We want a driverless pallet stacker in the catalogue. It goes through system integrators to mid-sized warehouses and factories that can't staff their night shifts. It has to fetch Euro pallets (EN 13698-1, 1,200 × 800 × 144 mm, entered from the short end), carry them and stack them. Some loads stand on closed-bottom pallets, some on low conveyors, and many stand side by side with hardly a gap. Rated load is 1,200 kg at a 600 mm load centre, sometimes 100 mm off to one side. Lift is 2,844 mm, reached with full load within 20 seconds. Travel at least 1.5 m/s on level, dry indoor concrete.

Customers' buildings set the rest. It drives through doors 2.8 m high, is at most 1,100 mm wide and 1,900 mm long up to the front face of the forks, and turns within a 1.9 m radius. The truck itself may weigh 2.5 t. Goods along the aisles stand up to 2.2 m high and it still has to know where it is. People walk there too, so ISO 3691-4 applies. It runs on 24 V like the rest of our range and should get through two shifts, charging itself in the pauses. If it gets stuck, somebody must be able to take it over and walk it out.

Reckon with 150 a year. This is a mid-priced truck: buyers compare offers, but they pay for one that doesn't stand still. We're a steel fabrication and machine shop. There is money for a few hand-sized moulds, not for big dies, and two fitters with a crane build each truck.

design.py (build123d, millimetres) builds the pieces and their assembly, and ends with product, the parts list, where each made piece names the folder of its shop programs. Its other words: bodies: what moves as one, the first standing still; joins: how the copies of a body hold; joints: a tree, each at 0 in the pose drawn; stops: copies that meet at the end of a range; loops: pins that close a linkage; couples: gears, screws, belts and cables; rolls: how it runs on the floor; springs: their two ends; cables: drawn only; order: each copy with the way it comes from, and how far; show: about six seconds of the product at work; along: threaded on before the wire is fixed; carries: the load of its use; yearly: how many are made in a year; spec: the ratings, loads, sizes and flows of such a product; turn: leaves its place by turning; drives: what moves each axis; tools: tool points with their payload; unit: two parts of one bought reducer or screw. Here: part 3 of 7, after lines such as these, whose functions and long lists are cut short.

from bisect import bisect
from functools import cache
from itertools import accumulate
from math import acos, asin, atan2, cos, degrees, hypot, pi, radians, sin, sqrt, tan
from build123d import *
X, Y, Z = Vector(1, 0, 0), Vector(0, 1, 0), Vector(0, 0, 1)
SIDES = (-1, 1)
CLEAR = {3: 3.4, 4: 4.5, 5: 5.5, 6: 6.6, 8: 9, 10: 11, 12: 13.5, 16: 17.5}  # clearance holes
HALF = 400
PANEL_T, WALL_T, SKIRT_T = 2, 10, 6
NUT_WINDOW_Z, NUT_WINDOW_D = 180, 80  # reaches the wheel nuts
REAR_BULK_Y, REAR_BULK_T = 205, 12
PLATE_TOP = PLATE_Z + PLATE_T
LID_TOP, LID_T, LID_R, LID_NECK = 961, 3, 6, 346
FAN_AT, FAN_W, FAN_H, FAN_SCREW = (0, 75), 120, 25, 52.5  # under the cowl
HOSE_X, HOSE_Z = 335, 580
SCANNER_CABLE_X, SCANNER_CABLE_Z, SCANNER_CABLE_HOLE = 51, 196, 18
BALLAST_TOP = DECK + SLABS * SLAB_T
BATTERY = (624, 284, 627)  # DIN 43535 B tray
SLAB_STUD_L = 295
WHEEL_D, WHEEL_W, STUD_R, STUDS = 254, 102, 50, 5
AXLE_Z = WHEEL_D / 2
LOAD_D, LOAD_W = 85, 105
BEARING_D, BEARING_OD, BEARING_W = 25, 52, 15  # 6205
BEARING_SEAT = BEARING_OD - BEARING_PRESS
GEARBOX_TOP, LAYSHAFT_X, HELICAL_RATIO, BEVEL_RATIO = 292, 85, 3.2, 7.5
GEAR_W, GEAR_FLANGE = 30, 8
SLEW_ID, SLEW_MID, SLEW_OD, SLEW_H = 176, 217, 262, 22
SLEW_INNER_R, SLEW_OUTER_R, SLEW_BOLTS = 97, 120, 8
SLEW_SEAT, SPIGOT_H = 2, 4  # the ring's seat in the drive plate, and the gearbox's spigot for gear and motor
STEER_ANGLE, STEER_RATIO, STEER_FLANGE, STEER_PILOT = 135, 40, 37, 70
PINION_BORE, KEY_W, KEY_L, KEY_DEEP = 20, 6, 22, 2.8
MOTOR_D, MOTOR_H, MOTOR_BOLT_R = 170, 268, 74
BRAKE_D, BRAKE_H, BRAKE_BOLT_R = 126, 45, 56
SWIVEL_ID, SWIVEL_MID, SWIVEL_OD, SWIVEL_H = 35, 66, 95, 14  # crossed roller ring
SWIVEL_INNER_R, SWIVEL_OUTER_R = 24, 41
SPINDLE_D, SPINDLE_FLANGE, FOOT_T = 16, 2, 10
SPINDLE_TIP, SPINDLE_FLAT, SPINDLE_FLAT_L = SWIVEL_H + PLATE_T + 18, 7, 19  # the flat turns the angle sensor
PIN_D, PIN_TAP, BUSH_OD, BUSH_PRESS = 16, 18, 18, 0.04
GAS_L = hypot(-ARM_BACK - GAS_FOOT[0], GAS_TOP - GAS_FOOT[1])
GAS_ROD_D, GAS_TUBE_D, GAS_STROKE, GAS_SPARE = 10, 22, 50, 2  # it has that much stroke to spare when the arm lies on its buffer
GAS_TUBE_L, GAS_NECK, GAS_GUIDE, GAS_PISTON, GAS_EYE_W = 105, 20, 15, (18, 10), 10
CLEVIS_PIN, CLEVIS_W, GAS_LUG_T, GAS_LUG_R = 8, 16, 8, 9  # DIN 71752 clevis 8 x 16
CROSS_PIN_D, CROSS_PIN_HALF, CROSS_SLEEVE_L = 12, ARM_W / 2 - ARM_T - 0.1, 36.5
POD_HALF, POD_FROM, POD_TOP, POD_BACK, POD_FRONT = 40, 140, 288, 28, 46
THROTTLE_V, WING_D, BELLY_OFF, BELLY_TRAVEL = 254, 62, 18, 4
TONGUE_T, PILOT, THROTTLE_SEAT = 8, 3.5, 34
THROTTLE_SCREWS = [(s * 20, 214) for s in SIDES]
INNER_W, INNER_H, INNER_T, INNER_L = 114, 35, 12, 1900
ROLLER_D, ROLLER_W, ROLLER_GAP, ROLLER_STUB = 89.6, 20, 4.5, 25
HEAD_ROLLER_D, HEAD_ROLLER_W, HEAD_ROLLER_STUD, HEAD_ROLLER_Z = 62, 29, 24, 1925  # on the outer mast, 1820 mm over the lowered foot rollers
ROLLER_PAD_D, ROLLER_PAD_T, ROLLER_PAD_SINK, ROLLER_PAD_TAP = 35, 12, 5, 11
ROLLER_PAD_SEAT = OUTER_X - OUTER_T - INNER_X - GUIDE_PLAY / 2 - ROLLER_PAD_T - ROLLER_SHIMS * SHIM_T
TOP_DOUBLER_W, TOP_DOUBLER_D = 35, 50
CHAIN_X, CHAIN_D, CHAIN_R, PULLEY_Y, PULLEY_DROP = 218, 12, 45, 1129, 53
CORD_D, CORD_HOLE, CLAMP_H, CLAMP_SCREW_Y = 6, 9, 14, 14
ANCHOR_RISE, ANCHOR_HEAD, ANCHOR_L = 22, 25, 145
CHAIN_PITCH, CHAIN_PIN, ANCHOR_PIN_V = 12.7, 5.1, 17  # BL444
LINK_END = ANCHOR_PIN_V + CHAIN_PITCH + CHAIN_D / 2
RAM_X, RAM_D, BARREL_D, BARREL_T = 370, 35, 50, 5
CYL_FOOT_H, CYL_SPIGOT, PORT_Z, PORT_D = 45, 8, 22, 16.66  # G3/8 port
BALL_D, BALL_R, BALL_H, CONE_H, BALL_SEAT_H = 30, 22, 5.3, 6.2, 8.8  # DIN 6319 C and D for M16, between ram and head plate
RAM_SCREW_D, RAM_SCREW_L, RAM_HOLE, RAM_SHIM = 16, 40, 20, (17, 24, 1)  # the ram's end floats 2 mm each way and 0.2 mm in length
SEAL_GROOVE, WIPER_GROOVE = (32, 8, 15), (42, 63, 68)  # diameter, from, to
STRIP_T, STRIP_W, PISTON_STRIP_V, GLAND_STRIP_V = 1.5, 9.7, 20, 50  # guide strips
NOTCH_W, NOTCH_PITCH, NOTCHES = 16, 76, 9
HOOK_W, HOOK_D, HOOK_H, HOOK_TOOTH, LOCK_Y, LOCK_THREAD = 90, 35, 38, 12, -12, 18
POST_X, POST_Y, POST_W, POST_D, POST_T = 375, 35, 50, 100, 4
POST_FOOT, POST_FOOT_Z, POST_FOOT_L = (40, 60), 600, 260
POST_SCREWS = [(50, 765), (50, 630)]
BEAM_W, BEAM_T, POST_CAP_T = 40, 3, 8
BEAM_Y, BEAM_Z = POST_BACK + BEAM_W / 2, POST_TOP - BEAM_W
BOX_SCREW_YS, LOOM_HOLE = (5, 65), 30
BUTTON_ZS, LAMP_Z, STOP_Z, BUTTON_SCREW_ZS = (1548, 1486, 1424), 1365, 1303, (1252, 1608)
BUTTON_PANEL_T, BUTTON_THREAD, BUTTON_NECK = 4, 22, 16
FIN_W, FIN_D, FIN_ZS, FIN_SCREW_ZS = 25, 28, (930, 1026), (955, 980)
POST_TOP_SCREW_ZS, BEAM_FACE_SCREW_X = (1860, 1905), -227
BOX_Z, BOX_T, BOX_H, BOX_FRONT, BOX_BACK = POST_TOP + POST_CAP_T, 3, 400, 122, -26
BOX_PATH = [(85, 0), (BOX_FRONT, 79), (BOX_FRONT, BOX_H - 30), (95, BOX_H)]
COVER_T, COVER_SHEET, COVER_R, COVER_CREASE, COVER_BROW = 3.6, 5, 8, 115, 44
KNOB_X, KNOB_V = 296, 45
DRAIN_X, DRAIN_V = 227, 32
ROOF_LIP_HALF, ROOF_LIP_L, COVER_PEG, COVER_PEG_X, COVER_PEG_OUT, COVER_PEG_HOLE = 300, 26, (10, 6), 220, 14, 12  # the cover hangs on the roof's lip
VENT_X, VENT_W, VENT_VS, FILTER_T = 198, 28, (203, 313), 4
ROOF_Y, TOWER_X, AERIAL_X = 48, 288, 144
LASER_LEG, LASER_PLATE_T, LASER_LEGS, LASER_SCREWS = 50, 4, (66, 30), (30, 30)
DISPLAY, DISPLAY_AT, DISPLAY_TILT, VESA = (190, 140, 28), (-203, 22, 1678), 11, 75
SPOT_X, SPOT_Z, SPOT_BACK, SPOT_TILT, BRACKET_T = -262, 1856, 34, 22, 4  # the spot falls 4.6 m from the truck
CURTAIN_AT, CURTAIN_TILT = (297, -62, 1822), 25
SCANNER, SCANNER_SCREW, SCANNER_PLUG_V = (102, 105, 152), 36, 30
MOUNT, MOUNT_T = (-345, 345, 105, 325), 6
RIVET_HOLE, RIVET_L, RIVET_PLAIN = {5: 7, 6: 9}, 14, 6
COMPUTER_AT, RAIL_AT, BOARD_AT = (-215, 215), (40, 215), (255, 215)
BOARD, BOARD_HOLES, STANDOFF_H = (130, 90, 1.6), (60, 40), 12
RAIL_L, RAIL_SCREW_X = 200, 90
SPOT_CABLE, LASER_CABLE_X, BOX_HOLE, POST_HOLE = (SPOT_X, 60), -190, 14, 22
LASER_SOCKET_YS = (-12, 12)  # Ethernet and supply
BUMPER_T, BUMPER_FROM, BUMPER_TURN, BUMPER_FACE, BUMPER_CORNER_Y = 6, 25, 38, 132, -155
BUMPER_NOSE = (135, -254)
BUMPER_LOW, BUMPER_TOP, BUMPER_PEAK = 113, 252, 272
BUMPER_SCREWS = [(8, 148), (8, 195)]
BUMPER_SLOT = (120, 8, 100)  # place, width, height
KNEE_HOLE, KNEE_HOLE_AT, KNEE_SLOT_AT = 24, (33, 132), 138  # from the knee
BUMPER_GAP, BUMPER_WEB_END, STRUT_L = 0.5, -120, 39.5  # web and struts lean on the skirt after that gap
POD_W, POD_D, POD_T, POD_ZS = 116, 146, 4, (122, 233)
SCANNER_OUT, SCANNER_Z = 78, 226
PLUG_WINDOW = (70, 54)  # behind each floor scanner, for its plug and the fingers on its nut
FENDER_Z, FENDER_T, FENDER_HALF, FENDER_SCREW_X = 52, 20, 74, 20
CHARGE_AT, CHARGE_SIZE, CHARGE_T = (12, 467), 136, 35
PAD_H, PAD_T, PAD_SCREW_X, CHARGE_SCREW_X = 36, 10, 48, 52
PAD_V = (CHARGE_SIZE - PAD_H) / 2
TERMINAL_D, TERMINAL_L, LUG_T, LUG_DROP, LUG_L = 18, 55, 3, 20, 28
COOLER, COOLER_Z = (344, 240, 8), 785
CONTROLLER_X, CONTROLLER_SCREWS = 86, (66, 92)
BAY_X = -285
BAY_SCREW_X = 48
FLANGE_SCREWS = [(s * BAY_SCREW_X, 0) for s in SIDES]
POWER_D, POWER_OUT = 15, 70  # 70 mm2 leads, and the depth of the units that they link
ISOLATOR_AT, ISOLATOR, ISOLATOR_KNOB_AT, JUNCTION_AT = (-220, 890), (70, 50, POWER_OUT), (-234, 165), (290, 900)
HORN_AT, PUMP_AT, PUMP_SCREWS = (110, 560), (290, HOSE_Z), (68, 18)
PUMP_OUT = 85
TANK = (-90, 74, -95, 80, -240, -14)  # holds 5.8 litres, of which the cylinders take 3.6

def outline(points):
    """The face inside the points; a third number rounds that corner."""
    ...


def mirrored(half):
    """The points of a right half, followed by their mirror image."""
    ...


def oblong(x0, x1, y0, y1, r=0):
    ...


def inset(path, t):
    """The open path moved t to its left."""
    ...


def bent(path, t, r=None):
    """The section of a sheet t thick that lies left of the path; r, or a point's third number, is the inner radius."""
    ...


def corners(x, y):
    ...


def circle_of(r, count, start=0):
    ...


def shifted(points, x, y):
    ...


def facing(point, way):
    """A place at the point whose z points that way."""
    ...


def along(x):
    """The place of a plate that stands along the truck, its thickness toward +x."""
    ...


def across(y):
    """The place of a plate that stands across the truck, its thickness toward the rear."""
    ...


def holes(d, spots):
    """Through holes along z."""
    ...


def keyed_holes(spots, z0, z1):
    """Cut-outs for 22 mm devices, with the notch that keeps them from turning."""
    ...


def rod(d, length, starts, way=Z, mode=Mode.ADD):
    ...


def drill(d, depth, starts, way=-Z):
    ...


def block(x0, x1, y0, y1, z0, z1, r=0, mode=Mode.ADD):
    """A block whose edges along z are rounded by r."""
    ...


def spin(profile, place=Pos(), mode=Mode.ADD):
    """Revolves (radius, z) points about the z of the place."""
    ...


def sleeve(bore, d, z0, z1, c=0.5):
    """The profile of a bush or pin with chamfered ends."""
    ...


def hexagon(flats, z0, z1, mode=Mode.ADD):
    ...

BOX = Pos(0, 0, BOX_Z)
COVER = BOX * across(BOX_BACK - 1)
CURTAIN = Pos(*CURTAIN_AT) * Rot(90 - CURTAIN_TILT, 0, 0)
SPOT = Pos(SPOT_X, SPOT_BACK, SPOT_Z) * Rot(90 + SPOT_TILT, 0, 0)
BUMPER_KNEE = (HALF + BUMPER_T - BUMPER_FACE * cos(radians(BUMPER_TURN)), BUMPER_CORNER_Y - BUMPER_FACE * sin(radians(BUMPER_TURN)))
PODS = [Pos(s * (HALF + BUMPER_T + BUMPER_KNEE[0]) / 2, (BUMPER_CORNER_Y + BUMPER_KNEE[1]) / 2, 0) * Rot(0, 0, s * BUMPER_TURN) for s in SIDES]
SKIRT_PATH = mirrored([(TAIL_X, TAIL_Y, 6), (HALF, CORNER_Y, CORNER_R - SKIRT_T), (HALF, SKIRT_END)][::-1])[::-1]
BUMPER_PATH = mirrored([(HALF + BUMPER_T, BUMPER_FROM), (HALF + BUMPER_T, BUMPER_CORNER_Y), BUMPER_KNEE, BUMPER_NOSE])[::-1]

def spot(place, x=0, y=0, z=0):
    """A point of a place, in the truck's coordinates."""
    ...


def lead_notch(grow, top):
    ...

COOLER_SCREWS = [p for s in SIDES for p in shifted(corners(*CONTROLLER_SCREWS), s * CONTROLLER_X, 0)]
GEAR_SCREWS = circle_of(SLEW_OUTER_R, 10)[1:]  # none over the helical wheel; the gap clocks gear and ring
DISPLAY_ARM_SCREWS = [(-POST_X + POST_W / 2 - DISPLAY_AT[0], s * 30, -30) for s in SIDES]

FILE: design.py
@cache
def make_post_fin():
    """Stands on a post cover, over the hood's corner; x points away from the cover."""
    h = FIN_ZS[1] - FIN_ZS[0]
    with BuildPart() as part:
        extrude(outline([(0, 0), (FIN_D, 10, 12), (FIN_D, 0.6 * h, 50), (3, h, 2), (0, h)]), FIN_W)
        drill(4, 14, [(0, z - FIN_ZS[0], FIN_W / 2) for z in FIN_SCREW_ZS], X)
    return part.part


POST_FOOT_Y = POST_Y + POST_D / 2 - POST_T - 1 - POST_FOOT[1] / 2


@cache
def make_post_foot():
    w, d = POST_FOOT
    with BuildPart() as part:
        block(-w / 2, w / 2, -d / 2, d / 2, 0, POST_FOOT_L)
        drill(10, w, [(w / 2, y - POST_FOOT_Y, z - POST_FOOT_Z) for y, z in POST_SCREWS], -X)
    return part.part


@cache
def make_post_cap():
    with BuildPart() as part:
        extrude(oblong(-POST_W / 2, POST_W / 2, -POST_D / 2, POST_D / 2, POST_T + 1), POST_CAP_T)
        holes(LOOM_HOLE, [(0, 0)])
        holes(8, [(0, y - POST_Y) for y in BOX_SCREW_YS])
    return part.part


BEAM_SCREWS = [(x + s * 25, 0) for x in (SPOT_X, CURTAIN_AT[0]) for s in SIDES]


@cache
def make_cross_beam():
    half, inner = BEAM_W / 2, BEAM_W / 2 - BEAM_T
    with BuildPart() as part:
        with BuildSketch(Plane.YZ):
            RectangleRounded(BEAM_W, BEAM_W, 2 * BEAM_T)
            RectangleRounded(2 * inner, 2 * inner, BEAM_T, mode=Mode.SUBTRACT)
        extrude(amount=POST_X - POST_W / 2, both=True)
        drill(RIVET_HOLE[6], BEAM_T, [(*p, -half) for p in BEAM_SCREWS], Z)
        drill(RIVET_HOLE[5], BEAM_T, [(BEAM_FACE_SCREW_X, -half, 0)], Y)
    return part.part


@cache
def make_button_panel():
    """Drawn from the stop button."""
    up = lambda zs: [(0, z - STOP_Z) for z in zs]
    with BuildPart() as part:
        extrude(oblong(-20, 20, BUTTON_SCREW_ZS[0] - 12 - STOP_Z, BUTTON_SCREW_ZS[1] + 12 - STOP_Z, 6), BUTTON_PANEL_T)
        keyed_holes(up((*BUTTON_ZS, STOP_Z)), 0, BUTTON_PANEL_T)
        holes(8, up([LAMP_Z]))
        holes(CLEAR[5], up(BUTTON_SCREW_ZS))
    return part.part


TAB_Y = BOX_BACK - 1 + COVER_T * sqrt(2)
KNOBS = [COVER * facing((s * KNOB_X, KNOB_V, KNOB_V), (0, -1, 1)) for s in SIDES]
COVER_PEGS = [(s * COVER_PEG_X, BOX_BACK - COVER_PEG_OUT) for s in SIDES]
COMPUTER_SCREWS = shifted(corners(112, 60), *COMPUTER_AT)


@cache
def make_box_tray():
    """Floor, front wall and roof of the control box in one sheet, with a lip that the cover hangs on and two tabs for its knobs."""
    roof = lambda spots: [(x, ROOF_Y + y, BOX_H) for x, y in spots]
    with BuildPart() as part:
        extrude(along(BOX_T - HALF) * bent([(TAB_Y + 5, 0), *BOX_PATH, (BOX_BACK, BOX_H)], BOX_T), 2 * (HALF - BOX_T))
        block(-ROOF_LIP_HALF, ROOF_LIP_HALF, BOX_BACK - ROOF_LIP_L, BOX_BACK, BOX_H - BOX_T, BOX_H)
        for s in SIDES:
            extrude(along(s * KNOB_X - 20) * bent([(TAB_Y - 60, 60), (TAB_Y, 0), (TAB_Y + 5, 0)], BOX_T), 40)
        drill(RIVET_HOLE[6], 10, [k.position - BOX.position for k in KNOBS], (0, 1, 1))
        drill(CLEAR[8], BOX_T, [(s * POST_X, y, 0) for s in SIDES for y in BOX_SCREW_YS], Z)
        drill(LOOM_HOLE, BOX_T, [(s * POST_X, POST_Y, 0) for s in SIDES], Z)
        drill(BOX_HOLE, BOX_T, [(*SPOT_CABLE, 0)], Z)
        drill(BUTTON_THREAD, BOX_T, roof([(s * TOWER_X, 0) for s in SIDES]))
        drill(12, BOX_T, roof([(s * AERIAL_X, 0) for s in SIDES]))
        drill(RIVET_HOLE[6], BOX_T, roof(corners(*LASER_LEGS)))
        drill(BOX_HOLE, BOX_T, roof([(LASER_CABLE_X, y) for y in LASER_SOCKET_YS]))
    return part.part

@cache
def make_mounting_plate():
    """Welded inside the box's front wall, so that no screw goes through it."""
    with BuildPart() as part:
        extrude(oblong(*MOUNT, 6), MOUNT_T)
        holes(5, COMPUTER_SCREWS + [(RAIL_AT[0] + s * RAIL_SCREW_X, RAIL_AT[1]) for s in SIDES])
        holes(4.2, shifted(corners(*BOARD_HOLES), *BOARD_AT))
    return part.part


@cache
def make_box_cheek():
    with BuildPart() as part:
        extrude(outline([(BOX_BACK, 0), *[(*p, 2 * BOX_T) for p in BOX_PATH], (BOX_BACK, BOX_H)]), BOX_T)
    return part.part


COVER_DRAFT = atan2(3, COVER_BROW)
COVER_TOP = BOX_H + COVER_T / cos(COVER_DRAFT) + (ROOF_LIP_L - 1) * tan(COVER_DRAFT)  # its top wall lies on the edge of the lip
COVER_FACETS = [  # three points on each, counter-clockwise from outside; those off the middle are mirrored
    [(0, 0, 0), (100, 0, 0), (0, COVER_CREASE, COVER_CREASE)],
    [(0, COVER_CREASE, COVER_CREASE), (100, COVER_CREASE, COVER_CREASE), (0, COVER_TOP - 3, COVER_BROW)],
    [(0, COVER_TOP - 3, COVER_BROW), (100, COVER_TOP - 3, COVER_BROW), (0, COVER_TOP, 0)],
    [(HALF, 0, 0), (HALF, 100, 0), (HALF - 6, 0, 45)],
    [(336, 180, 99), (HALF - 1, 372, 6), (334, COVER_TOP - 3, COVER_BROW)],
    [(298, COVER_CREASE, COVER_CREASE), (HALF - 6, 75, 42), (336, 180, 99)],
]
COVER_SLOPE = degrees(atan2(COVER_CREASE - COVER_BROW, COVER_TOP - 3 - COVER_CREASE))


@cache
def cover_body(wall):
    """All that lies under the faceted cover's face, or that far inside it, run on below its rim."""
    with BuildPart() as part:
        block(-HALF - 20, HALF + 20, -60, BOX_H + 20, -30, 140)
        for facet in COVER_FACETS:
            for s in SIDES if facet[0][0] else (1,):
                a, b, c = (Vector(s * x, y, z) for x, y, z in facet)
                split(bisect_by=Plane(a, z_dir=(b - a).cross(c - a) * s).offset(-COVER_R), keep=Keep.BOTTOM)
        offset(amount=COVER_R - wall)
    return part.part


def vent_slots():
    return [oblong(s * VENT_X - VENT_W / 2, s * VENT_X + VENT_W / 2, *VENT_VS, 6) for s in SIDES]


@cache
def make_box_cover():
    with BuildPart() as part:
        add(cover_body(0))
        add(cover_body(COVER_T), mode=Mode.SUBTRACT)
        split(bisect_by=Plane.XY, keep=Keep.TOP)
        extrude(vent_slots(), 140, mode=Mode.SUBTRACT)
        drill(CLEAR[6], 10, [(s * x, v, v) for s in SIDES for x, v in ((KNOB_X, KNOB_V), (DRAIN_X, DRAIN_V))], (0, 1, -1))
        drill(COVER_PEG_HOLE, 10, [(x, COVER_TOP, COVER_PEG_OUT - 1) for x, _ in COVER_PEGS], -Y)
    return part.part


@cache
def make_vent_filter():
    with BuildPart() as part:
        extrude(oblong(-VENT_W / 2 - 12, VENT_W / 2 + 12, -70, 70, 6), -FILTER_T)
    return part.part


@cache
def make_laser_plate():
    x, y = LASER_LEGS
    with BuildPart() as part:
        extrude(oblong(-x - 10, x + 10, -y - 12, y + 12, 8), LASER_PLATE_T)
        holes(CLEAR[6], corners(x, y))
        holes(CLEAR[5], corners(*LASER_SCREWS))
    return part.part


@cache
def make_display_arm():
    """Drawn on the display's back; the holes are VESA 75."""
    x = DISPLAY_ARM_SCREWS[0][0]
    with BuildPart() as part:
        extrude(across(50) * bent([(50, 0), (x, 0), (x, -48)], BRACKET_T), 100)
        drill(CLEAR[4], BRACKET_T, [(*p, 0) for p in corners(VESA / 2, VESA / 2)])
        drill(CLEAR[6], BRACKET_T, DISPLAY_ARM_SCREWS, X)
    return part.part


@cache
def make_spot_bracket():
    """Drawn under the cross beam; its slanted leg aims the lamp at the floor."""
    origin = Vector(SPOT_X, BEAM_Y, BEAM_Z)
    low = spot(SPOT, 0, -14, -BRACKET_T) - origin
    with BuildPart() as part:
        extrude(along(-36) * bent([(low.Y, low.Z), (low.Y + low.Z * tan(radians(SPOT_TILT)), 0), (-12, 0)], BRACKET_T), 72)
        drill(CLEAR[6], BRACKET_T, [(s * 25, 0, 0) for s in SIDES])
        drill(CLEAR[8], BRACKET_T, [spot(SPOT) - origin], spot(SPOT) - spot(SPOT, z=1))
    return part.part


@cache
def make_curtain_bracket():
    """Drawn under the cross beam; its slanted leg carries the curtain scanner."""
    origin = Vector(CURTAIN_AT[0], BEAM_Y, BEAM_Z)
    low = spot(CURTAIN, 0, -50) - origin
    with BuildPart() as part:
        extrude(along(-48) * bent([(18, 0), (low.Y - low.Z * tan(radians(CURTAIN_TILT)), 0), (low.Y, low.Z)], BRACKET_T), 96)
        drill(CLEAR[6], BRACKET_T, [(s * 25, 0, 0) for s in SIDES])
        drill(CLEAR[5], BRACKET_T, [spot(CURTAIN, *p) - origin for p in corners(SCANNER_SCREW, SCANNER_SCREW)], spot(CURTAIN) - spot(CURTAIN, z=1))
    return part.part


@cache
def make_stop_board():
    """The board of the two force-guided stop relays and the 24 V outlets, drawn bare."""
    w, h, t = BOARD
    with BuildPart() as part:
        extrude(oblong(-w / 2, w / 2, -h / 2, h / 2), t)
        holes(3.2, corners(*BOARD_HOLES))
    return part.part


@cache
def make_cooling_plate():
    w, h, t = COOLER
    with BuildPart() as part:
        extrude(oblong(-w / 2, w / 2, -h / 2, h / 2, 8), t)
        holes(8, COOLER_SCREWS)
    return part.part


# ======== Bumper and charging pads ========
@cache
def make_bumper():
    side = HALF + BUMPER_T
    (x, w, h), (wide, high) = BUMPER_SLOT, PLUG_WINDOW
    knee_turn = degrees(atan2(BUMPER_KNEE[1] - BUMPER_NOSE[1], BUMPER_KNEE[0] - BUMPER_NOSE[0]))
    with BuildPart() as part:
        extrude(Pos(0, 0, BUMPER_LOW) * bent(BUMPER_PATH, BUMPER_T, 8), BUMPER_PEAK - BUMPER_LOW)
        block(-BUMPER_NOSE[0] - 20, BUMPER_NOSE[0] + 20, -300, -200, BUMPER_TOP, BUMPER_PEAK, mode=Mode.SUBTRACT)
        for s, pod in zip(SIDES, PODS):
            arm = [[(BUMPER_FROM, 218), (-37, 226), (-130, BUMPER_PEAK), (BUMPER_FROM, BUMPER_PEAK)], [(BUMPER_FROM, BUMPER_LOW), (BUMPER_FROM, 123), (-20, BUMPER_LOW)]]
            extrude([along(s * side) * outline(cut) for cut in arm], 2 * BUMPER_T, both=True, mode=Mode.SUBTRACT)
            knee = Pos(s * BUMPER_KNEE[0], BUMPER_KNEE[1]) * Rot(0, 0, s * knee_turn) * across(0)
            extrude(knee * outline([(-s * 12, BUMPER_PEAK), (-s * 50, BUMPER_TOP), (-s * 160, BUMPER_TOP), (-s * 160, BUMPER_PEAK)]), 2 * BUMPER_T, both=True, mode=Mode.SUBTRACT)
            extrude(pod * across(BUMPER_T) * outline(mirrored([(36, FENDER_Z, 5), (36, BUMPER_LOW)])), BUMPER_T)  # tongue for the fender ring
            out = spot(pod, y=1) - spot(pod)
            drill(CLEAR[8], BUMPER_T, [spot(pod, t * FENDER_SCREW_X, 0, FENDER_Z + FENDER_T / 2) for t in SIDES], out)
            extrude(pod * across(BUMPER_T) * Pos(0, SCANNER_CABLE_Z) * oblong(-wide / 2, wide / 2, -high / 2, high / 2, 12), BUMPER_T, mode=Mode.SUBTRACT)
            drill(CLEAR[10], BUMPER_T, [(s * side, *p) for p in BUMPER_SCREWS], X * -s)
            drill(24, BUMPER_T, [(s * side, -108, 140)], X * -s)
            middle = (BUMPER_LOW + BUMPER_TOP) / 2
            slot = oblong(-w / 2, w / 2, middle - h / 2, middle + h / 2, w / 2)
            extrude(across(BUMPER_NOSE[1]) * Pos(s * x, 0) * slot, -BUMPER_T, mode=Mode.SUBTRACT)
            drill(KNEE_HOLE, BUMPER_T, [spot(knee, -s * KNEE_HOLE_AT[0], KNEE_HOLE_AT[1])], spot(knee) - spot(knee, z=1))
            if s > 0:
                extrude(knee * Pos(-KNEE_SLOT_AT, 0) * slot, -BUMPER_T, mode=Mode.SUBTRACT)
    return part.part


@cache
def make_bumper_web():
    """Lies flat between bumper and skirt, so that a push goes into the chassis."""
    inside = inset(BUMPER_PATH, BUMPER_T)
    ends = [(inside[k][0], BUMPER_WEB_END) for k in (-1, 0)]
    skirt = inset(SKIRT_PATH, -BUMPER_GAP)
    with BuildPart() as part:
        with BuildSketch():
            add(outline([(*p, 8) for p in inside[1:-1]] + ends))
            add(outline([(*q, *(r + SKIRT_T + BUMPER_GAP for r in p[2:])) for p, q in zip(SKIRT_PATH, skirt)]), mode=Mode.SUBTRACT)
        extrude(amount=BUMPER_T)
    return part.part


@cache
def make_bumper_strut():
    """Backs a fender ring's tongue against the web and the skirt."""
    with BuildPart() as part:
        extrude(outline([(0, 0), (STRUT_L, 0, 4), (STRUT_L, BUMPER_LOW - FENDER_Z), (0, BUMPER_LOW - FENDER_Z)]), BUMPER_T)
    return part.part


@cache
def make_scanner_guard():
    """Welded to the bumper at y = 0: the scanner hangs under its roof and shows its display in the window."""
    half, low = POD_W / 2 - POD_T, POD_ZS[0]
    with BuildPart() as part:
        extrude(along(-half) * bent([(0, SCANNER_Z + POD_T), (-POD_D, SCANNER_Z + POD_T), (-POD_D, low)], POD_T), 2 * half)
        extrude(across(-POD_D) * oblong(-24, 24, low + 20, low + 80, 4), -POD_T, mode=Mode.SUBTRACT)
        drill(CLEAR[5], POD_T, [(x, y - SCANNER_OUT, SCANNER_Z) for x, y in corners(SCANNER_SCREW, SCANNER_SCREW)], Z)
    return part.part


@cache
def make_guard_cheek():
    low, top = POD_ZS
    with BuildPart() as part:
        with BuildSketch():
            add(outline([(0, low), (0, BUMPER_PEAK - 8), (35 - POD_D, top), (-POD_D, top, 8), (-POD_D, low, 2)]))
            add([oblong(-70, -30, low + 22, low + 42, 6), oblong(-88, -56, low + 34, low + 52, 6)], mode=Mode.SUBTRACT)
        extrude(amount=POD_T)
    return part.part


@cache
def make_fender_ring():
    h, cut = FENDER_HALF, 42
    with BuildPart() as part:
        extrude(outline(mirrored([(h - cut, 0), (h, -cut + 8, 12), (h, -SCANNER_OUT - h + cut, 12), (h - cut, -SCANNER_OUT - h, 12)])), FENDER_T)
        holes(100, [(0, -SCANNER_OUT - 4)])
        drill(8, 20, [(s * FENDER_SCREW_X, 0, FENDER_T / 2) for s in SIDES], -Y)
    return part.part


@cache
def make_pad_insulator():
    half = CHARGE_SIZE / 2
    with BuildPart() as part:
        block(-half, half, -half, half, 0, CHARGE_T)
        holes(CLEAR[6], [(s * CHARGE_SCREW_X, 0) for s in SIDES])
        holes(20, [(0, s * PAD_V) for s in SIDES])
        drill(6, 22, [(*p, CHARGE_T) for p in corners(PAD_SCREW_X, PAD_V)])
    return part.part


@cache
def make_charging_pad():
    with BuildPart() as part:
        block(-CHARGE_SIZE / 2, CHARGE_SIZE / 2, -PAD_H / 2, PAD_H / 2, 0, PAD_T)
        with Locations(*[(s * PAD_SCREW_X, 0, PAD_T) for s in SIDES]):
            CounterSinkHole(CLEAR[6] / 2, 6.8, counter_sink_angle=90)
        with Locations((0, 0, PAD_T)):
            CounterSinkHole(CLEAR[8] / 2, 9.1, counter_sink_angle=90)
    return part.part


@cache
def make_pad_terminal():
    """Carries the current through insulator and skirt."""
    with BuildPart() as part:
        rod(TERMINAL_D, TERMINAL_L, [(0, 0, 0)])
        holes(CLEAR[8], [(0, 0)])
    return part.part


# ======== Standard parts ========
CAP_HEAD = {3: 5.5, 4: 7, 5: 8.5, 6: 10, 8: 13, 10: 16}
BUTTON_HEAD = {4: 7.6, 5: 9.5, 6: 10.5, 8: 14, 10: 17.5}
WIDE_WASHER = (6.4, 18, 1.6)
KEY_FLATS = {3: 2.5, 4: 3, 5: 4, 6: 5, 8: 6, 10: 8, 12: 10}


def shank(d, length, top=0):
    return [(0, -length), (0.4 * d, -length), (d / 2, 0.1 * d - length), (d / 2, top)]


@cache
def cap_screw(d, length):
    r = CAP_HEAD[d] / 2
    with BuildPart() as part:
        spin(shank(d, length) + [(r, 0), (r, 0.9 * d), (r - 0.1 * d, d), (0, d)])
        hexagon(KEY_FLATS[d], 0.45 * d, d, Mode.SUBTRACT)
    return part.part


@cache
def button_screw(d, length):
    r, h = BUTTON_HEAD[d] / 2, 0.55 * d
    with BuildPart() as part:
        spin(shank(d, length) + [(r, 0), (r, 0.15 * h), (0.85 * r, 0.6 * h, 0.6 * d), (0.45 * r, h), (0, h)])
        hexagon(0.6 * d, 0.3 * h, h, Mode.SUBTRACT)
    return part.part


@cache
def sunk_screw(d, length):
    with BuildPart() as part:
        spin(shank(d, length, -0.62 * d) + [(1.12 * d, 0), (0, 0)])
        hexagon(2 * d / 3, -0.4 * d, 0, Mode.SUBTRACT)
    return part.part


@cache
def make_slab_stud():
    with BuildPart() as part:
        spin(shank(10, SLAB_STUD_L) + [(0, 0)])
    return part.part


@cache
def rivet_nut(d):
    """Flush blind rivet nut, from the sheet's face; the bulge that setting raises behind the sheet is left off."""
    with BuildPart() as part:
        spin([(d / 2 + 0.5, 0), (RIVET_HOLE[d] / 2, 0), (RIVET_HOLE[d] / 2, -RIVET_L), (d / 2, -RIVET_L), (d / 2, -RIVET_PLAIN), (d / 2 + 0.5, -RIVET_PLAIN)])
    return part.part


@cache
def hex_bolt(length):
    with BuildPart() as part:
        spin(shank(16, length) + [(0, 0)])
        hexagon(24, 0, 10)
    return part.part


@cache
def nut(d, flats, height):
    with BuildPart() as part:
        hexagon(flats, 0, height)
        holes(d, [(0, 0)])
    return part.part


@cache
def set_screw(d, length):
    with BuildPart() as part:
        spin(shank(d, length) + [(0, 0)])
        hexagon(d / 2, -0.5 * d, 0, Mode.SUBTRACT)
    return part.part


@cache
def tapping_screw(length):
    with BuildPart() as part:
        spin([(0, -length), (0.4, -length), (2.1, 3.4 - length), (2.1, 0), (4, 0), (4, 2), (2.6, 3.4), (0, 3.4)])
    return part.part


@cache
def ring(bore, d, length):
    with BuildPart() as part:
        rod(d, length, [(0, 0, 0)])
        if bore:
            holes(bore, [(0, 0)])
    return part.part


def wide_washer():
    return ring(*WIDE_WASHER)


@cache
def grommet(hole, t):
    """For a hole of that diameter in a wall from z = 0 to t."""
    r, lip = hole / 2, hole / 2 + 1
    with BuildPart() as part:
        spin([(r - 3, -2), (lip, -2, 1), (lip, 0), (r, 0), (r, t), (lip, t), (lip, t + 2, 1), (r - 3, t + 2)])
    return part.part


@cache
def make_window_plug():
    with BuildPart() as part:
        add(grommet(NUT_WINDOW_D, SKIRT_T))
        rod(NUT_WINDOW_D - 4, 2, [(0, 0, 0)], -Z)
    return part.part


@cache
def make_cord_clamp():
    """Two halves that its screw closes on the cable; drawn as one."""
    with BuildPart() as part:
        block(-5, 5, -7, CLAMP_SCREW_Y + 7, 0, CLAMP_H, 2)
        holes(CORD_D, [(0, 0)])
        holes(CLEAR[5], [(0, CLAMP_SCREW_Y)])
    return part.part


SHOULDER_SCREWS = {8: (6, 11, 13, 5.5, 4), 16: (12, 18, 24, 11, 8)}  # thread and its length, head and its height, key


@cache
def shoulder_screw(d, length):
    """ISO 7379, from the seat of its shoulder."""
    r, (thread, thread_l, head, high, key) = d / 2 - 0.02, SHOULDER_SCREWS[d]
    with BuildPart() as part:
        spin(shank(thread, thread_l) + [(r, 0), (r, length), (head / 2, length), (head / 2, length + high), (0, length + high)])
        hexagon(key, length + 0.4 * high, length + high, Mode.SUBTRACT)
    return part.part


@cache
def make_ball_washer():
    """DIN 6319 C, on its flat face."""
    bore = (RAM_SCREW_D + 1) / 2
    with BuildPart() as part:
        with Locations((0, 0, BALL_H - sqrt(BALL_R ** 2 - bore ** 2))):
            Sphere(BALL_R)
        rod(BALL_D, BALL_H, [(0, 0, 0)], mode=Mode.INTERSECT)
        holes(2 * bore, [(0, 0)])
    return part.part


@cache
def make_cone_seat():
    """DIN 6319 D, with its 120 degree cone downward."""
    bore, mouth = (RAM_SCREW_D + 3) / 2, BALL_D / 2 - 1.5
    with BuildPart() as part:
        spin([(mouth, 0), (BALL_D / 2, 0), (BALL_D / 2, CONE_H), (bore, CONE_H), (bore, (mouth - bore) * tan(radians(30)))])
    return part.part


@cache
def make_lead_seal():
    """Split at its holes; it closes the battery's bay round the two leads, and the lid holds it down."""
    top = LID_TOP - LID_T
    with BuildPart() as part:
        extrude(lead_notch(0, top), REAR_BULK_T)
        extrude([Pos(0, 0, z) * lead_notch(3, top) for z in (-2, REAR_BULK_T)], 2)
        holes(POWER_D, [(x, BATTERY_LEAD_Z) for x, _, _ in BATTERY_POSTS])
    return part.part


@cache
def make_terminal_lug():
    """Its barrel stands square to the palm."""
    with BuildPart() as part:
        block(-TERMINAL_D / 2, TERMINAL_D / 2, -LUG_DROP - 7, TERMINAL_D / 2, 0, LUG_T, 6)
        rod(13, LUG_L, [(0, -LUG_DROP, 0)])
        holes(8.4, [(0, 0)])
    return part.part


def inner_ring(width):
    return ring(BEARING_D, 33.6, width)


@cache
def outer_ring(d, width):
    with BuildPart() as part:
        spin(sleeve(33.8, d, 0, width, 0.3))
    return part.part


@cache
def make_flanged_bush():
    with BuildPart() as part:
        spin([(PIN_D / 2 + 0.02, -1), (12, -1), (12, 0), ((BUSH_OD + BUSH_PRESS) / 2, 0), ((BUSH_OD + BUSH_PRESS) / 2, 16), (PIN_D / 2 + 0.02, 16)])
    return part.part


@cache
def make_pinion_key():
    with BuildPart() as part:
        extrude(along(PINION_BORE / 2 - 3.5) * oblong(-KEY_W / 2, KEY_W / 2, 5, 5 + KEY_L, KEY_W / 2), KEY_W)
    return part.part


@cache
def make_pillar():
    """Hexagon pillar, M6 male and female."""
    with BuildPart() as part:
        hexagon(13, 0, LASER_LEG)
        rod(6, 12, [(0, 0, 0)], -Z)
        drill(6, 14, [(0, 0, LASER_LEG)])
    return part.part


@cache
def make_knob():
    with BuildPart() as part:
        spin(shank(6, 16) + [(9, 0), (9, 6), (17, 9), (17, 19, 4), (0, 19)])
        drill(6, 14, [(*p, 6) for p in circle_of(18, 8)], Z)
    return part.part


@cache
def make_piston_seal():
    """A U-cup whose lips point at the oil."""
    (d, z0, z1), bore = SEAL_GROOVE, BARREL_D / 2 - BARREL_T
    with BuildPart() as part:
        spin([(d / 2, 0), (d / 2 + 1.2, 0), (d / 2 + 2, 3), (bore - 0.9, 0), (bore + 0.5, 0), (bore, z1 - z0 - 0.7), (d / 2, z1 - z0 - 0.7)])
    return part.part


@cache
def make_wiper():
    d, z0, z1 = WIPER_GROOVE
    with BuildPart() as part:
        spin([(RAM_D / 2 + 0.6, 0), (d / 2, 0), (d / 2, z1 - z0 - 0.3), (RAM_D / 2 - 0.2, z1 - z0 - 0.3)])
    return part.part


def guide_strip(bore):
    """Cut from a coil and curled into its groove, with a gap for the oil."""
    with BuildPart() as part:
        add(ring(bore, bore + 2 * (STRIP_T - 0.02), STRIP_W - 0.2))
        block(0, bore, -1, 1, 0, STRIP_W, mode=Mode.SUBTRACT)
    return part.part


@cache
def make_din_rail():
    """EN 60715 top-hat rail, 35 x 7.5."""
    with BuildPart() as part:
        extrude(along(-RAIL_L / 2) * outline(mirrored([(13.5, 0), (13.5, 6.5), (17.5, 6.5), (17.5, 7.5), (12.5, 7.5), (12.5, 1)])), RAIL_L)
        holes(CLEAR[5], [(s * RAIL_SCREW_X, 0) for s in SIDES])
    return part.part


# ======== Bought drive train ========
STUD_SPOTS = circle_of(STUD_R, STUDS)
MOTOR_SCREWS = circle_of(MOTOR_BOLT_R, 3, 60)
HELICAL_Z = GEARBOX_TOP - 27


@cache
def make_gearbox_case():
    """On the steering axis, from the floor: the helical stage lies over the wheel, the bevel stage beside it."""
    with BuildPart() as part:
        rod(SLEW_OD, 12, [(0, 0, GEARBOX_TOP)], -Z)
        spin(sleeve(MOTOR_D + 0.06, SLEW_MID + 1.94, GEARBOX_TOP - 1, GEARBOX_TOP + SPIGOT_H))  # centres the motor inside and the gear outside
        rod(144, GEARBOX_TOP - WHEEL_D - 4, [(LAYSHAFT_X, 0, WHEEL_D + 4)])
        rod(76, GEARBOX_TOP - WHEEL_D - 4, [(0, 0, WHEEL_D + 4)])
        block(58, 116, -36, 36, AXLE_Z, WHEEL_D + 4, 14)
        spin([(0, 24), (36, 24), (46, 56), (92, 56, 8), (92, 128, 14), (0, 128)], Pos(0, 0, AXLE_Z) * Rot(0, 90, 0))
        drill(166, 46, [(70, 0, AXLE_Z)], X)
        drill(45.2, 100, [(22, 0, AXLE_Z)], X)
        drill(26.2, 80, [(LAYSHAFT_X, 0, HELICAL_Z + 2)])
        drill(132, 21.2, [(LAYSHAFT_X, 0, HELICAL_Z - 0.1)], Z)
        drill(40.2, 30, [(0, 0, HELICAL_Z - 0.1)], Z)
        drill(8, 12, [(*p, GEARBOX_TOP) for p in GEAR_SCREWS])
        drill(6, 11, [(*p, GEARBOX_TOP) for p in MOTOR_SCREWS])
    return part.part


@cache
def make_input_pinion():
    with BuildPart() as part:
        rod(40, 20, [(0, 0, HELICAL_Z - GEARBOX_TOP)])
        block(-8, 8, -8, 8, HELICAL_Z - GEARBOX_TOP + 2, 0, 3, Mode.SUBTRACT)
    return part.part


@cache
def make_layshaft():
    with BuildPart() as part:
        spin([(0, AXLE_Z + 58), (9, AXLE_Z + 58), (13, AXLE_Z + 80), (13, HELICAL_Z), (64.5, HELICAL_Z), (64.5, HELICAL_Z + 20), (0, HELICAL_Z + 20)])
    return part.part


@cache
def make_wheel_shaft():
    """Crown wheel, shaft and wheel flange with its five studs; z points to the wheel's nuts."""
    with BuildPart() as part:
        spin([(0, -121), (22.5, -121), (22.5, -112), (80, -112), (80, -98.6), (58, -94.6), (22.5, -94.6), (22.5, -22), (65, -22), (65, -10), (30, -10), (30, 0), (0, 0)])
        rod(12, 30, [(*p, -10) for p in STUD_SPOTS])
    return part.part


@cache
def make_drive_wheel():
    r, w = WHEEL_D / 2, WHEEL_W / 2
    with BuildPart() as part:
        spin([(30.05, -10), (88, -10, 8), (92, -w), (r, -w, 8), (r, w, 8), (92, w), (88, 2, 8), (30.05, 2)])
        holes(13, STUD_SPOTS)
    return part.part


@cache
def make_wheel_nut():
    with BuildPart() as part:
        rod(26, 3, [(0, 0, 0)])
        hexagon(18, 3, 12)
        holes(12, [(0, 0)])
    return part.part


@cache
def make_load_wheel():
    r, w, seat = LOAD_D / 2, LOAD_W / 2, BEARING_SEAT / 2
    with BuildPart() as part:
        spin([(seat, -w), (r, -w, 4), (r, w, 4), (seat, w), (seat, w - BEARING_W), (22, w - BEARING_W), (22, BEARING_W - w), (seat, BEARING_W - w)])
    return part.part


def race(r, z, way):
    """Half of a rolling row at that radius: a vee that the other ring fits."""
    return [(r + way * 0.05, z - 4), (r + 4 + way * 0.05, z), (r + way * 0.05, z + 4)]


SLEW_TOP = SLEW_H + 3 + SLEW_SEAT


@cache
def make_slew_inner():
    r = SLEW_MID / 2
    with BuildPart() as part:
        spin([(SLEW_ID / 2, 3), (r - 0.05, 3), *race(r, 12, -1), (r - 0.05, SLEW_TOP - 0.5), (r - 0.55, SLEW_TOP), (SLEW_ID / 2, SLEW_TOP)])
        drill(8, 20, [(*p, SLEW_TOP) for p in circle_of(SLEW_INNER_R, SLEW_BOLTS, 22.5)])
    return part.part


@cache
def make_slew_outer():
    r, spots = SLEW_MID / 2, GEAR_SCREWS
    with BuildPart() as part:
        spin([(SLEW_OD / 2, 0), (r + 0.05, 0), *race(r, 12, 1), (r + 0.05, SLEW_H), (SLEW_OD / 2, SLEW_H)])
        holes(CLEAR[8], spots)
        drill(14, 9, [(*p, SLEW_H) for p in spots])
    return part.part


@cache
def make_drive_stator():
    spots = MOTOR_SCREWS
    with BuildPart() as part:
        spin([(12.6, 0), (MOTOR_D / 2, 0), (MOTOR_D / 2, MOTOR_H, 8), (12.6, MOTOR_H), (12.6, MOTOR_H - 25), (50.5, MOTOR_H - 25), (50.5, 25), (12.6, 25)])
        holes(CLEAR[6], spots)
        drill(20, MOTOR_H, [(*p, 12) for p in [(1.04 * x, 1.04 * y) for x, y in MOTOR_SCREWS]], Z)
        drill(6, 14, [(*p, MOTOR_H) for p in circle_of(BRAKE_BOLT_R, 3, 90)])
        block(-26, 26, 70, 108, MOTOR_H - 70, MOTOR_H - 14, 5)  # terminal block
        rod(8, 12, [(x, 96, MOTOR_H - 14) for x in (-16, 0, 16)])
    return part.part


@cache
def make_drive_rotor():
    with BuildPart() as part:
        spin([(0, -6), (12.5, -6), (12.5, 26), (50, 26), (50, MOTOR_H - 26), (12.5, MOTOR_H - 26), (12.5, MOTOR_H + 2), (6, MOTOR_H + 2), (6, MOTOR_H + BRAKE_H + 20), (0, MOTOR_H + BRAKE_H + 20)])
        block(-7.98, 7.98, -7.98, 7.98, HELICAL_Z - GEARBOX_TOP + 2, -6, 3)  # spline
        block(-7.98, 7.98, -7.98, 7.98, MOTOR_H + 2, MOTOR_H + 14, 3)
    return part.part


@cache
def make_brake_body():
    with BuildPart() as part:
        spin([(16, 0), (BRAKE_D / 2, 0), (BRAKE_D / 2, BRAKE_H, 3), (13, BRAKE_H), (13, 14.2), (48, 14.2), (48, 3.8), (16, 3.8)])
        holes(CLEAR[6], circle_of(BRAKE_BOLT_R, 3, 90))
        drill(4, 10, [(s * 34, 0, BRAKE_H) for s in SIDES])
        rod(12, 12, [(0, -BRAKE_D / 2 + 2, 30)], -Y)
    return part.part


@cache
def make_brake_disc():
    with BuildPart() as part:
        rod(94, 10, [(0, 0, 4)])
        block(-8, 8, -8, 8, 0, 20, 3, Mode.SUBTRACT)
    return part.part


@cache
def make_drive_encoder():
    with BuildPart() as part:
        rod(54, 32, [(0, 0, 0)])
        block(-41, 41, -8, 8, 0, 3, 7)
        drill(12.2, 24, [(0, 0, 0)], Z)
        holes(CLEAR[4], [(s * 34, 0) for s in SIDES])
        rod(12, 8, [(0, 0, 32)])
    return part.part


@cache
def make_steer_reducer():
    f, pilot = STEER_FLANGE + 8, STEER_PILOT / 2 - 0.025
    with BuildPart() as part:
        block(-f, f, -f, f, 0, 8, 8)
        holes(40, [(0, 0)])
        spin([(10.05, -16), (pilot - 1, -16), (pilot, -15), (pilot, 0), (40, 0), (40, 95), (8.1, 95), (8.1, 75), (31, 75), (31, 10), (10.05, 10)])
        holes(CLEAR[6], corners(STEER_FLANGE, STEER_FLANGE))
    return part.part


@cache
def make_steer_output():
    """Planet carrier and output shaft, from the pinion's underside."""
    top = PLATE_TOP - GEARBOX_TOP
    with BuildPart() as part:
        spin([(0, 0.3), (9.5, 0.3), (9.99, 0.8), (9.99, top + 10.2), (30.5, top + 10.2), (30.5, top + 60), (0, top + 60)])
        rod(26, 5.8, [(0, 0, GEAR_W + 1)])
        add(make_pinion_key(), mode=Mode.SUBTRACT)
        drill(8, 20, [(0, 0, 0)], Z)
    return part.part


@cache
def make_steer_rotor():
    with BuildPart() as part:
        spin([(0, 60.5), (8, 60.5), (8, 110.2), (23, 110.2), (23, 199.8), (5, 199.8), (5, 212), (0, 212)])
    return part.part


@cache
def make_steer_stator():
    with BuildPart() as part:
        spin([(8.1, 95), (38, 95), (38, 215), (30, 215), (30, 240, 4), (0, 240), (0, 213), (5.1, 213), (5.1, 200), (23.5, 200), (23.5, 110), (8.1, 110)])
        rod(16, 10, [(0, 0, 240)])
    return part.part


@cache
def barrel_sensor(d, length):
    """A threaded sensor barrel with its plug, from its face."""
    with BuildPart() as part:
        rod(d, length, [(0, 0, 0)])
        rod(0.75 * d, 10, [(0, 0, length)])
    return part.part


@cache
def make_swivel_inner():
    r = SWIVEL_MID / 2 - 4
    with BuildPart() as part:
        spin([(SWIVEL_ID / 2, 1), (r - 0.05, 1), *race(r, 7, -1), (r - 0.05, SWIVEL_H + 1), (SWIVEL_ID / 2, SWIVEL_H + 1)])
        holes(5, circle_of(SWIVEL_INNER_R, 4, 45))
    return part.part


@cache
def make_swivel_outer():
    r, spots = SWIVEL_MID / 2 - 4, circle_of(SWIVEL_OUTER_R, 4, 45)
    with BuildPart() as part:
        spin([(SWIVEL_OD / 2, 0), (r + 0.05, 0), *race(r, 7, 1), (r + 0.05, SWIVEL_H), (SWIVEL_OD / 2, SWIVEL_H)])
        holes(CLEAR[5], spots)
        drill(9.5, 5.5, [(*p, SWIVEL_H) for p in spots])
    return part.part


@cache
def make_tiller_sensor():
    with BuildPart() as part:
        rod(36, 14, [(0, 0, 0)])
        block(-32, 32, -7, 7, 0, 3, 6)
        holes(SPINDLE_D + 2, [(0, 0)])
        drill(24.1, 12, [(0, 0, 1)], Z)
        holes(CLEAR[4], [(s * 26, 0) for s in SIDES])
        rod(8, 8, [(0, 16, 8)], Y)
    return part.part


@cache
def make_sensor_rotor():
    """Its bore has a flat that the spindle's turns."""
    with BuildPart() as part:
        rod(24, 11.9, [(0, 0, 1.05)])
        holes(SPINDLE_D, [(0, 0)])
        block(SPINDLE_FLAT + 0.02, SPINDLE_D / 2 + 1, -5, 5, 1.05, 12.95)
    return part.part


@cache
def make_throttle_body():
    with BuildPart() as part:
        block(-30, 30, 206, 232, -THROTTLE_SEAT, 4 - THROTTLE_SEAT, 3)
        block(-30, 30, 224, THROTTLE_V + 14, -THROTTLE_SEAT, 14, 4)
        holes(4.6, THROTTLE_SCREWS)
        drill(8.1, 60, [(-30, THROTTLE_V, 0)], X)
        block(-8, 8, 214, 224, -26, -14)  # plug
    return part.part


@cache
def make_throttle_wings():
    """Along z, about the shaft's middle."""
    with BuildPart() as part:
        rod(8, 2 * POD_HALF + 4, [(0, 0, -POD_HALF - 2)])
        for s in SIDES:
            extrude(Pos(0, 0, s * (POD_HALF + 1.5)) * Face(Wire.make_circle(WING_D / 2)), s * 16)
            extrude(Pos(0, 0, s * (POD_HALF + 1.5)) * outline([(-12, 22), (14, 22), (2, 54, 5), (-22, 54, 5)]), s * 16)
        fillet([e for e in part.edges().filter_by(GeomType.CIRCLE) if abs(e.center().Z) > POD_HALF + 17 and e.radius > 20], 1.5)
    return part.part


def belly_foot(play, z0, z1, brim, mode=Mode.ADD):
    """The block that the pad slides on, with a brim at its top that keeps the pad."""
    for grow, foot in ((play, z0), (play + 2, brim)):
        block(-28 - grow, 28 + grow, -14 - grow, 38 + grow, foot, z1, 4 + grow, mode)


@cache
def make_belly_switch():
    with BuildPart() as part:
        belly_foot(0, 0, 12, 9)
        rod(12, 14, [(0, 0, 0)], -Z)
    return part.part


@cache
def make_belly_pad():
    with BuildPart() as part:
        extrude(along(-37) * outline([(-22, BELLY_TRAVEL), (46, BELLY_TRAVEL), (46, 30, 18), (-22, 26, 14)]), 74)
        fillet(part.faces().filter_by(Axis.X).edges().filter_by(lambda e: e.center().Z > BELLY_TRAVEL + 1), 5)
        belly_foot(0.1, 0, 12 + BELLY_TRAVEL, 9, Mode.SUBTRACT)
    return part.part


GAS_TUBE_V = GAS_L - GAS_NECK - GAS_TUBE_L


@cache
def make_gas_spring_rod():
    """From the clevis pin; it points down, so that the oil lies at the piston's end of travel."""
    half, (d, h) = CLEVIS_W / 2, GAS_PISTON
    piston = GAS_TUBE_V + GAS_GUIDE + GAS_SPARE
    with BuildPart() as part:
        block(-half, half, -half, half, -10, 26, 1)
        spin([(0, 26), (7, 26), (7, 32), (GAS_ROD_D / 2, 32), (GAS_ROD_D / 2, piston), (d / 2, piston), (d / 2, piston + h), (0, piston + h)])
        block(-GAS_LUG_T / 2 - 0.2, GAS_LUG_T / 2 + 0.2, -half, half, -10, 16, mode=Mode.SUBTRACT)
        drill(CLEVIS_PIN, CLEVIS_W, [(half, 0, 0)], -X)
    return part.part

@cache
def make_gas_spring_tube():
    """Drawn from the clevis pin too."""
    d, h = GAS_PISTON
    with BuildPart() as part:
        spin(sleeve(0, GAS_TUBE_D, GAS_TUBE_V, GAS_L - GAS_NECK, 1.5))
        rod(GAS_EYE_W - 1, GAS_NECK, [(0, 0, GAS_L - GAS_NECK)])
        rod(GAS_TUBE_D, GAS_EYE_W, [(-GAS_EYE_W / 2, 0, GAS_L)], X)
        drill(CROSS_PIN_D + 0.1, GAS_EYE_W, [(-GAS_EYE_W / 2, 0, GAS_L)], X)
        drill(GAS_ROD_D + 0.1, GAS_GUIDE, [(0, 0, GAS_TUBE_V)], Z)
        drill(d + 0.1, GAS_STROKE + h, [(0, 0, GAS_TUBE_V + GAS_GUIDE)], Z)
    return part.part


@cache
def make_roller_stub():
    """Plug-welded from behind; the pocket in its face takes the side pad and its shims."""
    stub, pocket, top = ROLLER_STUB / 2 - 0.02, ROLLER_PAD_D / 2 + 0.1, ROLLER_GAP + ROLLER_W
    with BuildPart() as part:
        spin([(0, 3 - INNER_T), (stub - 1, 3 - INNER_T), (stub, 4 - INNER_T), (stub, 0), (27, 0), (27, ROLLER_GAP - 0.1), (22, ROLLER_GAP - 0.1),
              (22, top - 4.9), (25, top - 4.9), (25, top - 0.5), (pocket + 0.5, top - 0.5), (pocket, top - 1), (pocket, ROLLER_PAD_SEAT), (0, ROLLER_PAD_SEAT)])
        drill(6, ROLLER_PAD_TAP, [(0, 0, ROLLER_PAD_SEAT)])
    return part.part


@cache
def make_roller_pad():
    """Runs on the channel's greased web."""
    with BuildPart() as part:
        spin(sleeve(0, ROLLER_PAD_D, 0, ROLLER_PAD_T))
        with Locations((0, 0, ROLLER_PAD_T)):
            CounterBoreHole(CLEAR[6] / 2, BUTTON_HEAD[6] / 2 + 0.75, ROLLER_PAD_SINK)
    return part.part


@cache
def make_roller_tyre():
    top = ROLLER_GAP + ROLLER_W
    with BuildPart() as part:
        spin([(22.05, ROLLER_GAP), (ROLLER_D / 2, ROLLER_GAP, 1), (ROLLER_D / 2, top - 0.5, 1), (25.1, top - 0.5), (25.1, top - 5), (22.05, top - 5)])
    return part.part


@cache
def make_head_roller_stud():
    """From the face that it is drawn against."""
    r, top = HEAD_ROLLER_STUD / 2, HEAD_ROLLER_W + 0.9
    with BuildPart() as part:
        spin([(0, -49.5), (r - 1, -49.5), (r, -48.5), (r, -TOP_DOUBLER_W), (r - 0.01, -TOP_DOUBLER_W), (r - 0.01, 0), (22, 0), (22, 0.75), (16, 0.75), (16, top - 0.05), (22, top - 0.05), (22, top + 0.7), (0, top + 0.7)])
        hexagon(14, top - 7, top + 1, Mode.SUBTRACT)
    return part.part


@cache
def make_head_roller_tyre():
    with BuildPart() as part:
        spin(sleeve(32.06, HEAD_ROLLER_D, 0.8, 0.8 + HEAD_ROLLER_W, 1))
    return part.part


@cache
def make_chain_anchor():
    """With the chain's end link, pinned in the two slots of its comb."""
    r = CHAIN_D / 2
    with BuildPart() as part:
        block(-11, 11, -9, 9, 0, ANCHOR_HEAD, 2)
        spin(shank(16, ANCHOR_L) + [(0, 0)])
        for x in (-4.4, 4.4):
            block(x - 2.3, x + 2.3, -9, 9, ANCHOR_PIN_V - r - 2, ANCHOR_HEAD, mode=Mode.SUBTRACT)
            extrude(along(x - 2.1) * oblong(-r, r, ANCHOR_PIN_V - r, LINK_END, r - 1), 4.2)
        rod(CHAIN_PIN, 26, [(-13, 0, ANCHOR_PIN_V)], X)
        rod(CHAIN_PIN, 20, [(-10, 0, ANCHOR_PIN_V + CHAIN_PITCH)], X)
    return part.part


@cache
def make_lock_pin():
    r, pin = LOCK_THREAD / 2, NOTCH_W / 2 - 0.25
    with BuildPart() as part:
        spin([(0, -HOOK_H - 10), (pin - 1, -HOOK_H - 10), (pin, -HOOK_H - 9), (pin, -20), (r, -20), (r, 0), (11, 0), (11, 8), (4, 8), (4, 22), (10, 24), (10, 36, 3), (0, 36)])
    return part.part


# ======== Bought hydraulics ========
TIE_RODS, VALVE_X = [(s * 42, 0) for s in SIDES], 22


@cache
def make_pump_block():
    x, z = PUMP_SCREWS
    with BuildPart() as part:
        block(-x - 11, x + 11, -30, 30, 0, 12, 4)
        block(-55, 55, -30, 30, 0, PUMP_OUT + 55, 4)
        holes(CLEAR[10], corners(x, z))
        rod(20, 26, [(HOSE_X - PUMP_AT[0], 0, 0)], -Z)  # pressure port, G3/8
        rod(22, 26, [(-25, 0, PUMP_OUT + 55)])  # relief valve
        drill(20, 24, [(VALVE_X, 0, PUMP_OUT + 55)])
        for s in SIDES:
            drill(6, 16, [(x, s * 30, PUMP_OUT) for x, _ in TIE_RODS], Y * -s)
    return part.part


@cache
def make_pump_motor():
    with BuildPart() as part:
        spin([(0, 0), (52, 0), (52, 14), (62, 14), (62, 235, 10), (0, 235)])
        rod(8, 14, [(s * 26, -20, 235) for s in SIDES])
        rod(6, 12, [(*p, 0) for p in TIE_RODS], -Z)
    return part.part


@cache
def make_oil_tank():
    with BuildPart() as part:
        block(*TANK, 20)
        fillet(part.edges().group_by(Axis.Z)[0], 10)
        rod(100, -TANK[-1], [(0, 0, 0)], -Z)
        rod(34, 14, [(TANK[0] + 24, TANK[2] + 23, TANK[-1])])  # filler and breather
        rod(6, 12, [(*p, 0) for p in TIE_RODS])
    return part.part


@cache
def make_lowering_valve():
    with BuildPart() as part:
        rod(36, 46, [(0, 0, 0)])
        rod(20, 18, [(0, 0, 0)], -Z)
        block(-9, 9, 12, 30, 14, 36, 2)
    return part.part


@cache
def make_oil_tee():
    with BuildPart() as part:
        rod(22, 24, [(0, 0, 0)], -Z)
        block(-16, 16, -16, 16, 0, 36, 4)
        for way in (-X, -Y):
            rod(18, 30, [(0, 0, 20)], way)
        drill(14, 12, [(16, 0, 20)], -X)
    return part.part


@cache
def make_pressure_sensor():
    with BuildPart() as part:
        rod(14, 10, [(0, 0, 0)], -Z)
        hexagon(22, 0, 10)
        spin([(0, 10), (10.5, 10), (10.5, 42, 2), (6, 42), (6, 54), (0, 54)])
    return part.part


@cache
def make_burst_valve():
    with BuildPart() as part:
        rod(PORT_D, 12, [(0, 0, 0)], -Z)
        hexagon(22, 0, 14)
        rod(18, 16, [(0, 0, 14)])
        holes(8, [(0, 0)])
    return part.part


# ======== Bought electrics ========
BATTERY_POSTS = [(BAY_X + s * 14, -90, BATTERY[2]) for s in SIDES]
BATTERY_LEAD_Z = BALLAST_TOP + BATTERY[2] + 8


@cache
def make_battery():
    w, d, h = BATTERY
    with BuildPart() as part:
        block(-w / 2, w / 2, -d / 2, d / 2, 0, h, 6)
        block(4 - w / 2, w / 2 - 4, 4 - d / 2, d / 2 - 4, h - 22, h, 3, Mode.SUBTRACT)
        cells = [(96 * (k - 2.5), s * 66, h - 22) for k in range(6) for s in SIDES]
        rod(24, 16, cells)  # valves
        for x, y, z in cells[:-2]:
            block(x + 24, x + 72, y + 26, y + 42, z, z + 12, 6)  # cell links
        rod(22, 40, [(x, y - 19, z - 22) for x, y, z in BATTERY_POSTS])
    return part.part


@cache
def wall_unit(w, h, d, studs=()):
    """A housing on a flange with two holes, and its terminals on the face."""
    with BuildPart() as part:
        block(-BAY_SCREW_X - 8, BAY_SCREW_X + 8, -12, 12, 0, 4, 5)
        block(-w / 2, w / 2, -h / 2, h / 2, 0, d, 5)
        chamfer(part.edges().group_by(Axis.Z)[-1], 2)
        holes(CLEAR[6], FLANGE_SCREWS)
        if studs:
            rod(12, 10, [(*p, d) for p in studs])
    return part.part


@cache
def make_battery_switch_knob():
    """Stands on the switch and reaches through the lid."""
    lid = LID_TOP - ISOLATOR_AT[1] - ISOLATOR[0] / 2
    with BuildPart() as part:
        spin([(0, 0), (6, 0), (6, lid + 8), (20, lid + 11), (20, lid + 22, 6), (0, lid + 22)])
    return part.part


@cache
def make_fan_frame():
    """It blows toward z = 0."""
    half = FAN_W / 2
    with BuildPart() as part:
        block(-half, half, -half, half, 0, FAN_H, 6)
        holes(FAN_W - 4, [(0, 0)])
        holes(CLEAR[4], corners(FAN_SCREW, FAN_SCREW))
        block(-half, half, -2.5, 2.5, 0, 3)
        block(-2.5, 2.5, -half, half, 0, 3)
        spin([(0, 0), (22, 0), (22, 4), (10, 4), (10, 20), (0, 20)])
    return part.part


@cache
def make_fan_rotor():
    with BuildPart() as part:
        spin([(10.05, 4.1), (22, 4.1), (22, 23, 2), (0, 23), (0, 20.1), (10.05, 20.1)])
        with Locations((0, 0, 14)), PolarLocations(37, 7):
            Box(38, 20, 1.6, rotation=(35, 0, 0))
    return part.part


CONTROLLER_STUDS = [(-44, 62), (44, 62), (-30, -62), (0, -62), (30, -62)]


@cache
def make_motor_controller():
    x, y = CONTROLLER_SCREWS
    with BuildPart() as part:
        block(-x - 10, x + 10, -y - 10, y + 10, 0, 10, 6)
        block(-x - 6, x + 6, 12 - y, y - 12, 10, 52, 8)
        holes(CLEAR[6], corners(x, y))
        rod(16, 10, [(*p, 52) for p in CONTROLLER_STUDS])
        block(-24, 24, 0, 22, 52, 66, 3)  # signal plug
    return part.part


@cache
def make_horn():
    with BuildPart() as part:
        spin([(0, 0), (24, 0), (24, 14), (42, 16), (42, 26, 4), (14, 34), (0, 34)])
        block(-9, 9, 0, 68, 0, 3, 4)
        holes(CLEAR[6], [(0, 58)])
    return part.part


@cache
def make_computer():
    with BuildPart() as part:
        block(-120, 120, -75, 75, 0, 3, 4)
        block(-102, 102, -75, 75, 0, 48, 4)
        with Locations(*[(12 * k, 0, 54) for k in range(-8, 9)]):
            Box(3, 140, 12)
        holes(CLEAR[5], corners(112, 60))
        rod(14, 10, [(x, s * 75, 24) for x in (-60, -20, 20, 60) for s in SIDES if s < 0], -Y)
        rod(14, 10, [(x, 75, 24) for x in (-60, -20, 20, 60)], Y)
    return part.part


@cache
def rail_unit(w, h, d):
    """A module that snaps on the top-hat rail."""
    with BuildPart() as part:
        block(-w / 2, w / 2, -h / 2, h / 2, 3, d, 2)
        extrude(along(-w / 2) * outline(mirrored([(17.6, 0), (17.1, 5), (17.1, 6.45), (17.6, 6.45), (17.6, 7.5)])), w, mode=Mode.SUBTRACT)
        for s in SIDES:
            block(4 - w / 2, w / 2 - 4, s * h / 2 - 6, s * h / 2 + 6, d - 40, d - 22)  # plugs
    return part.part
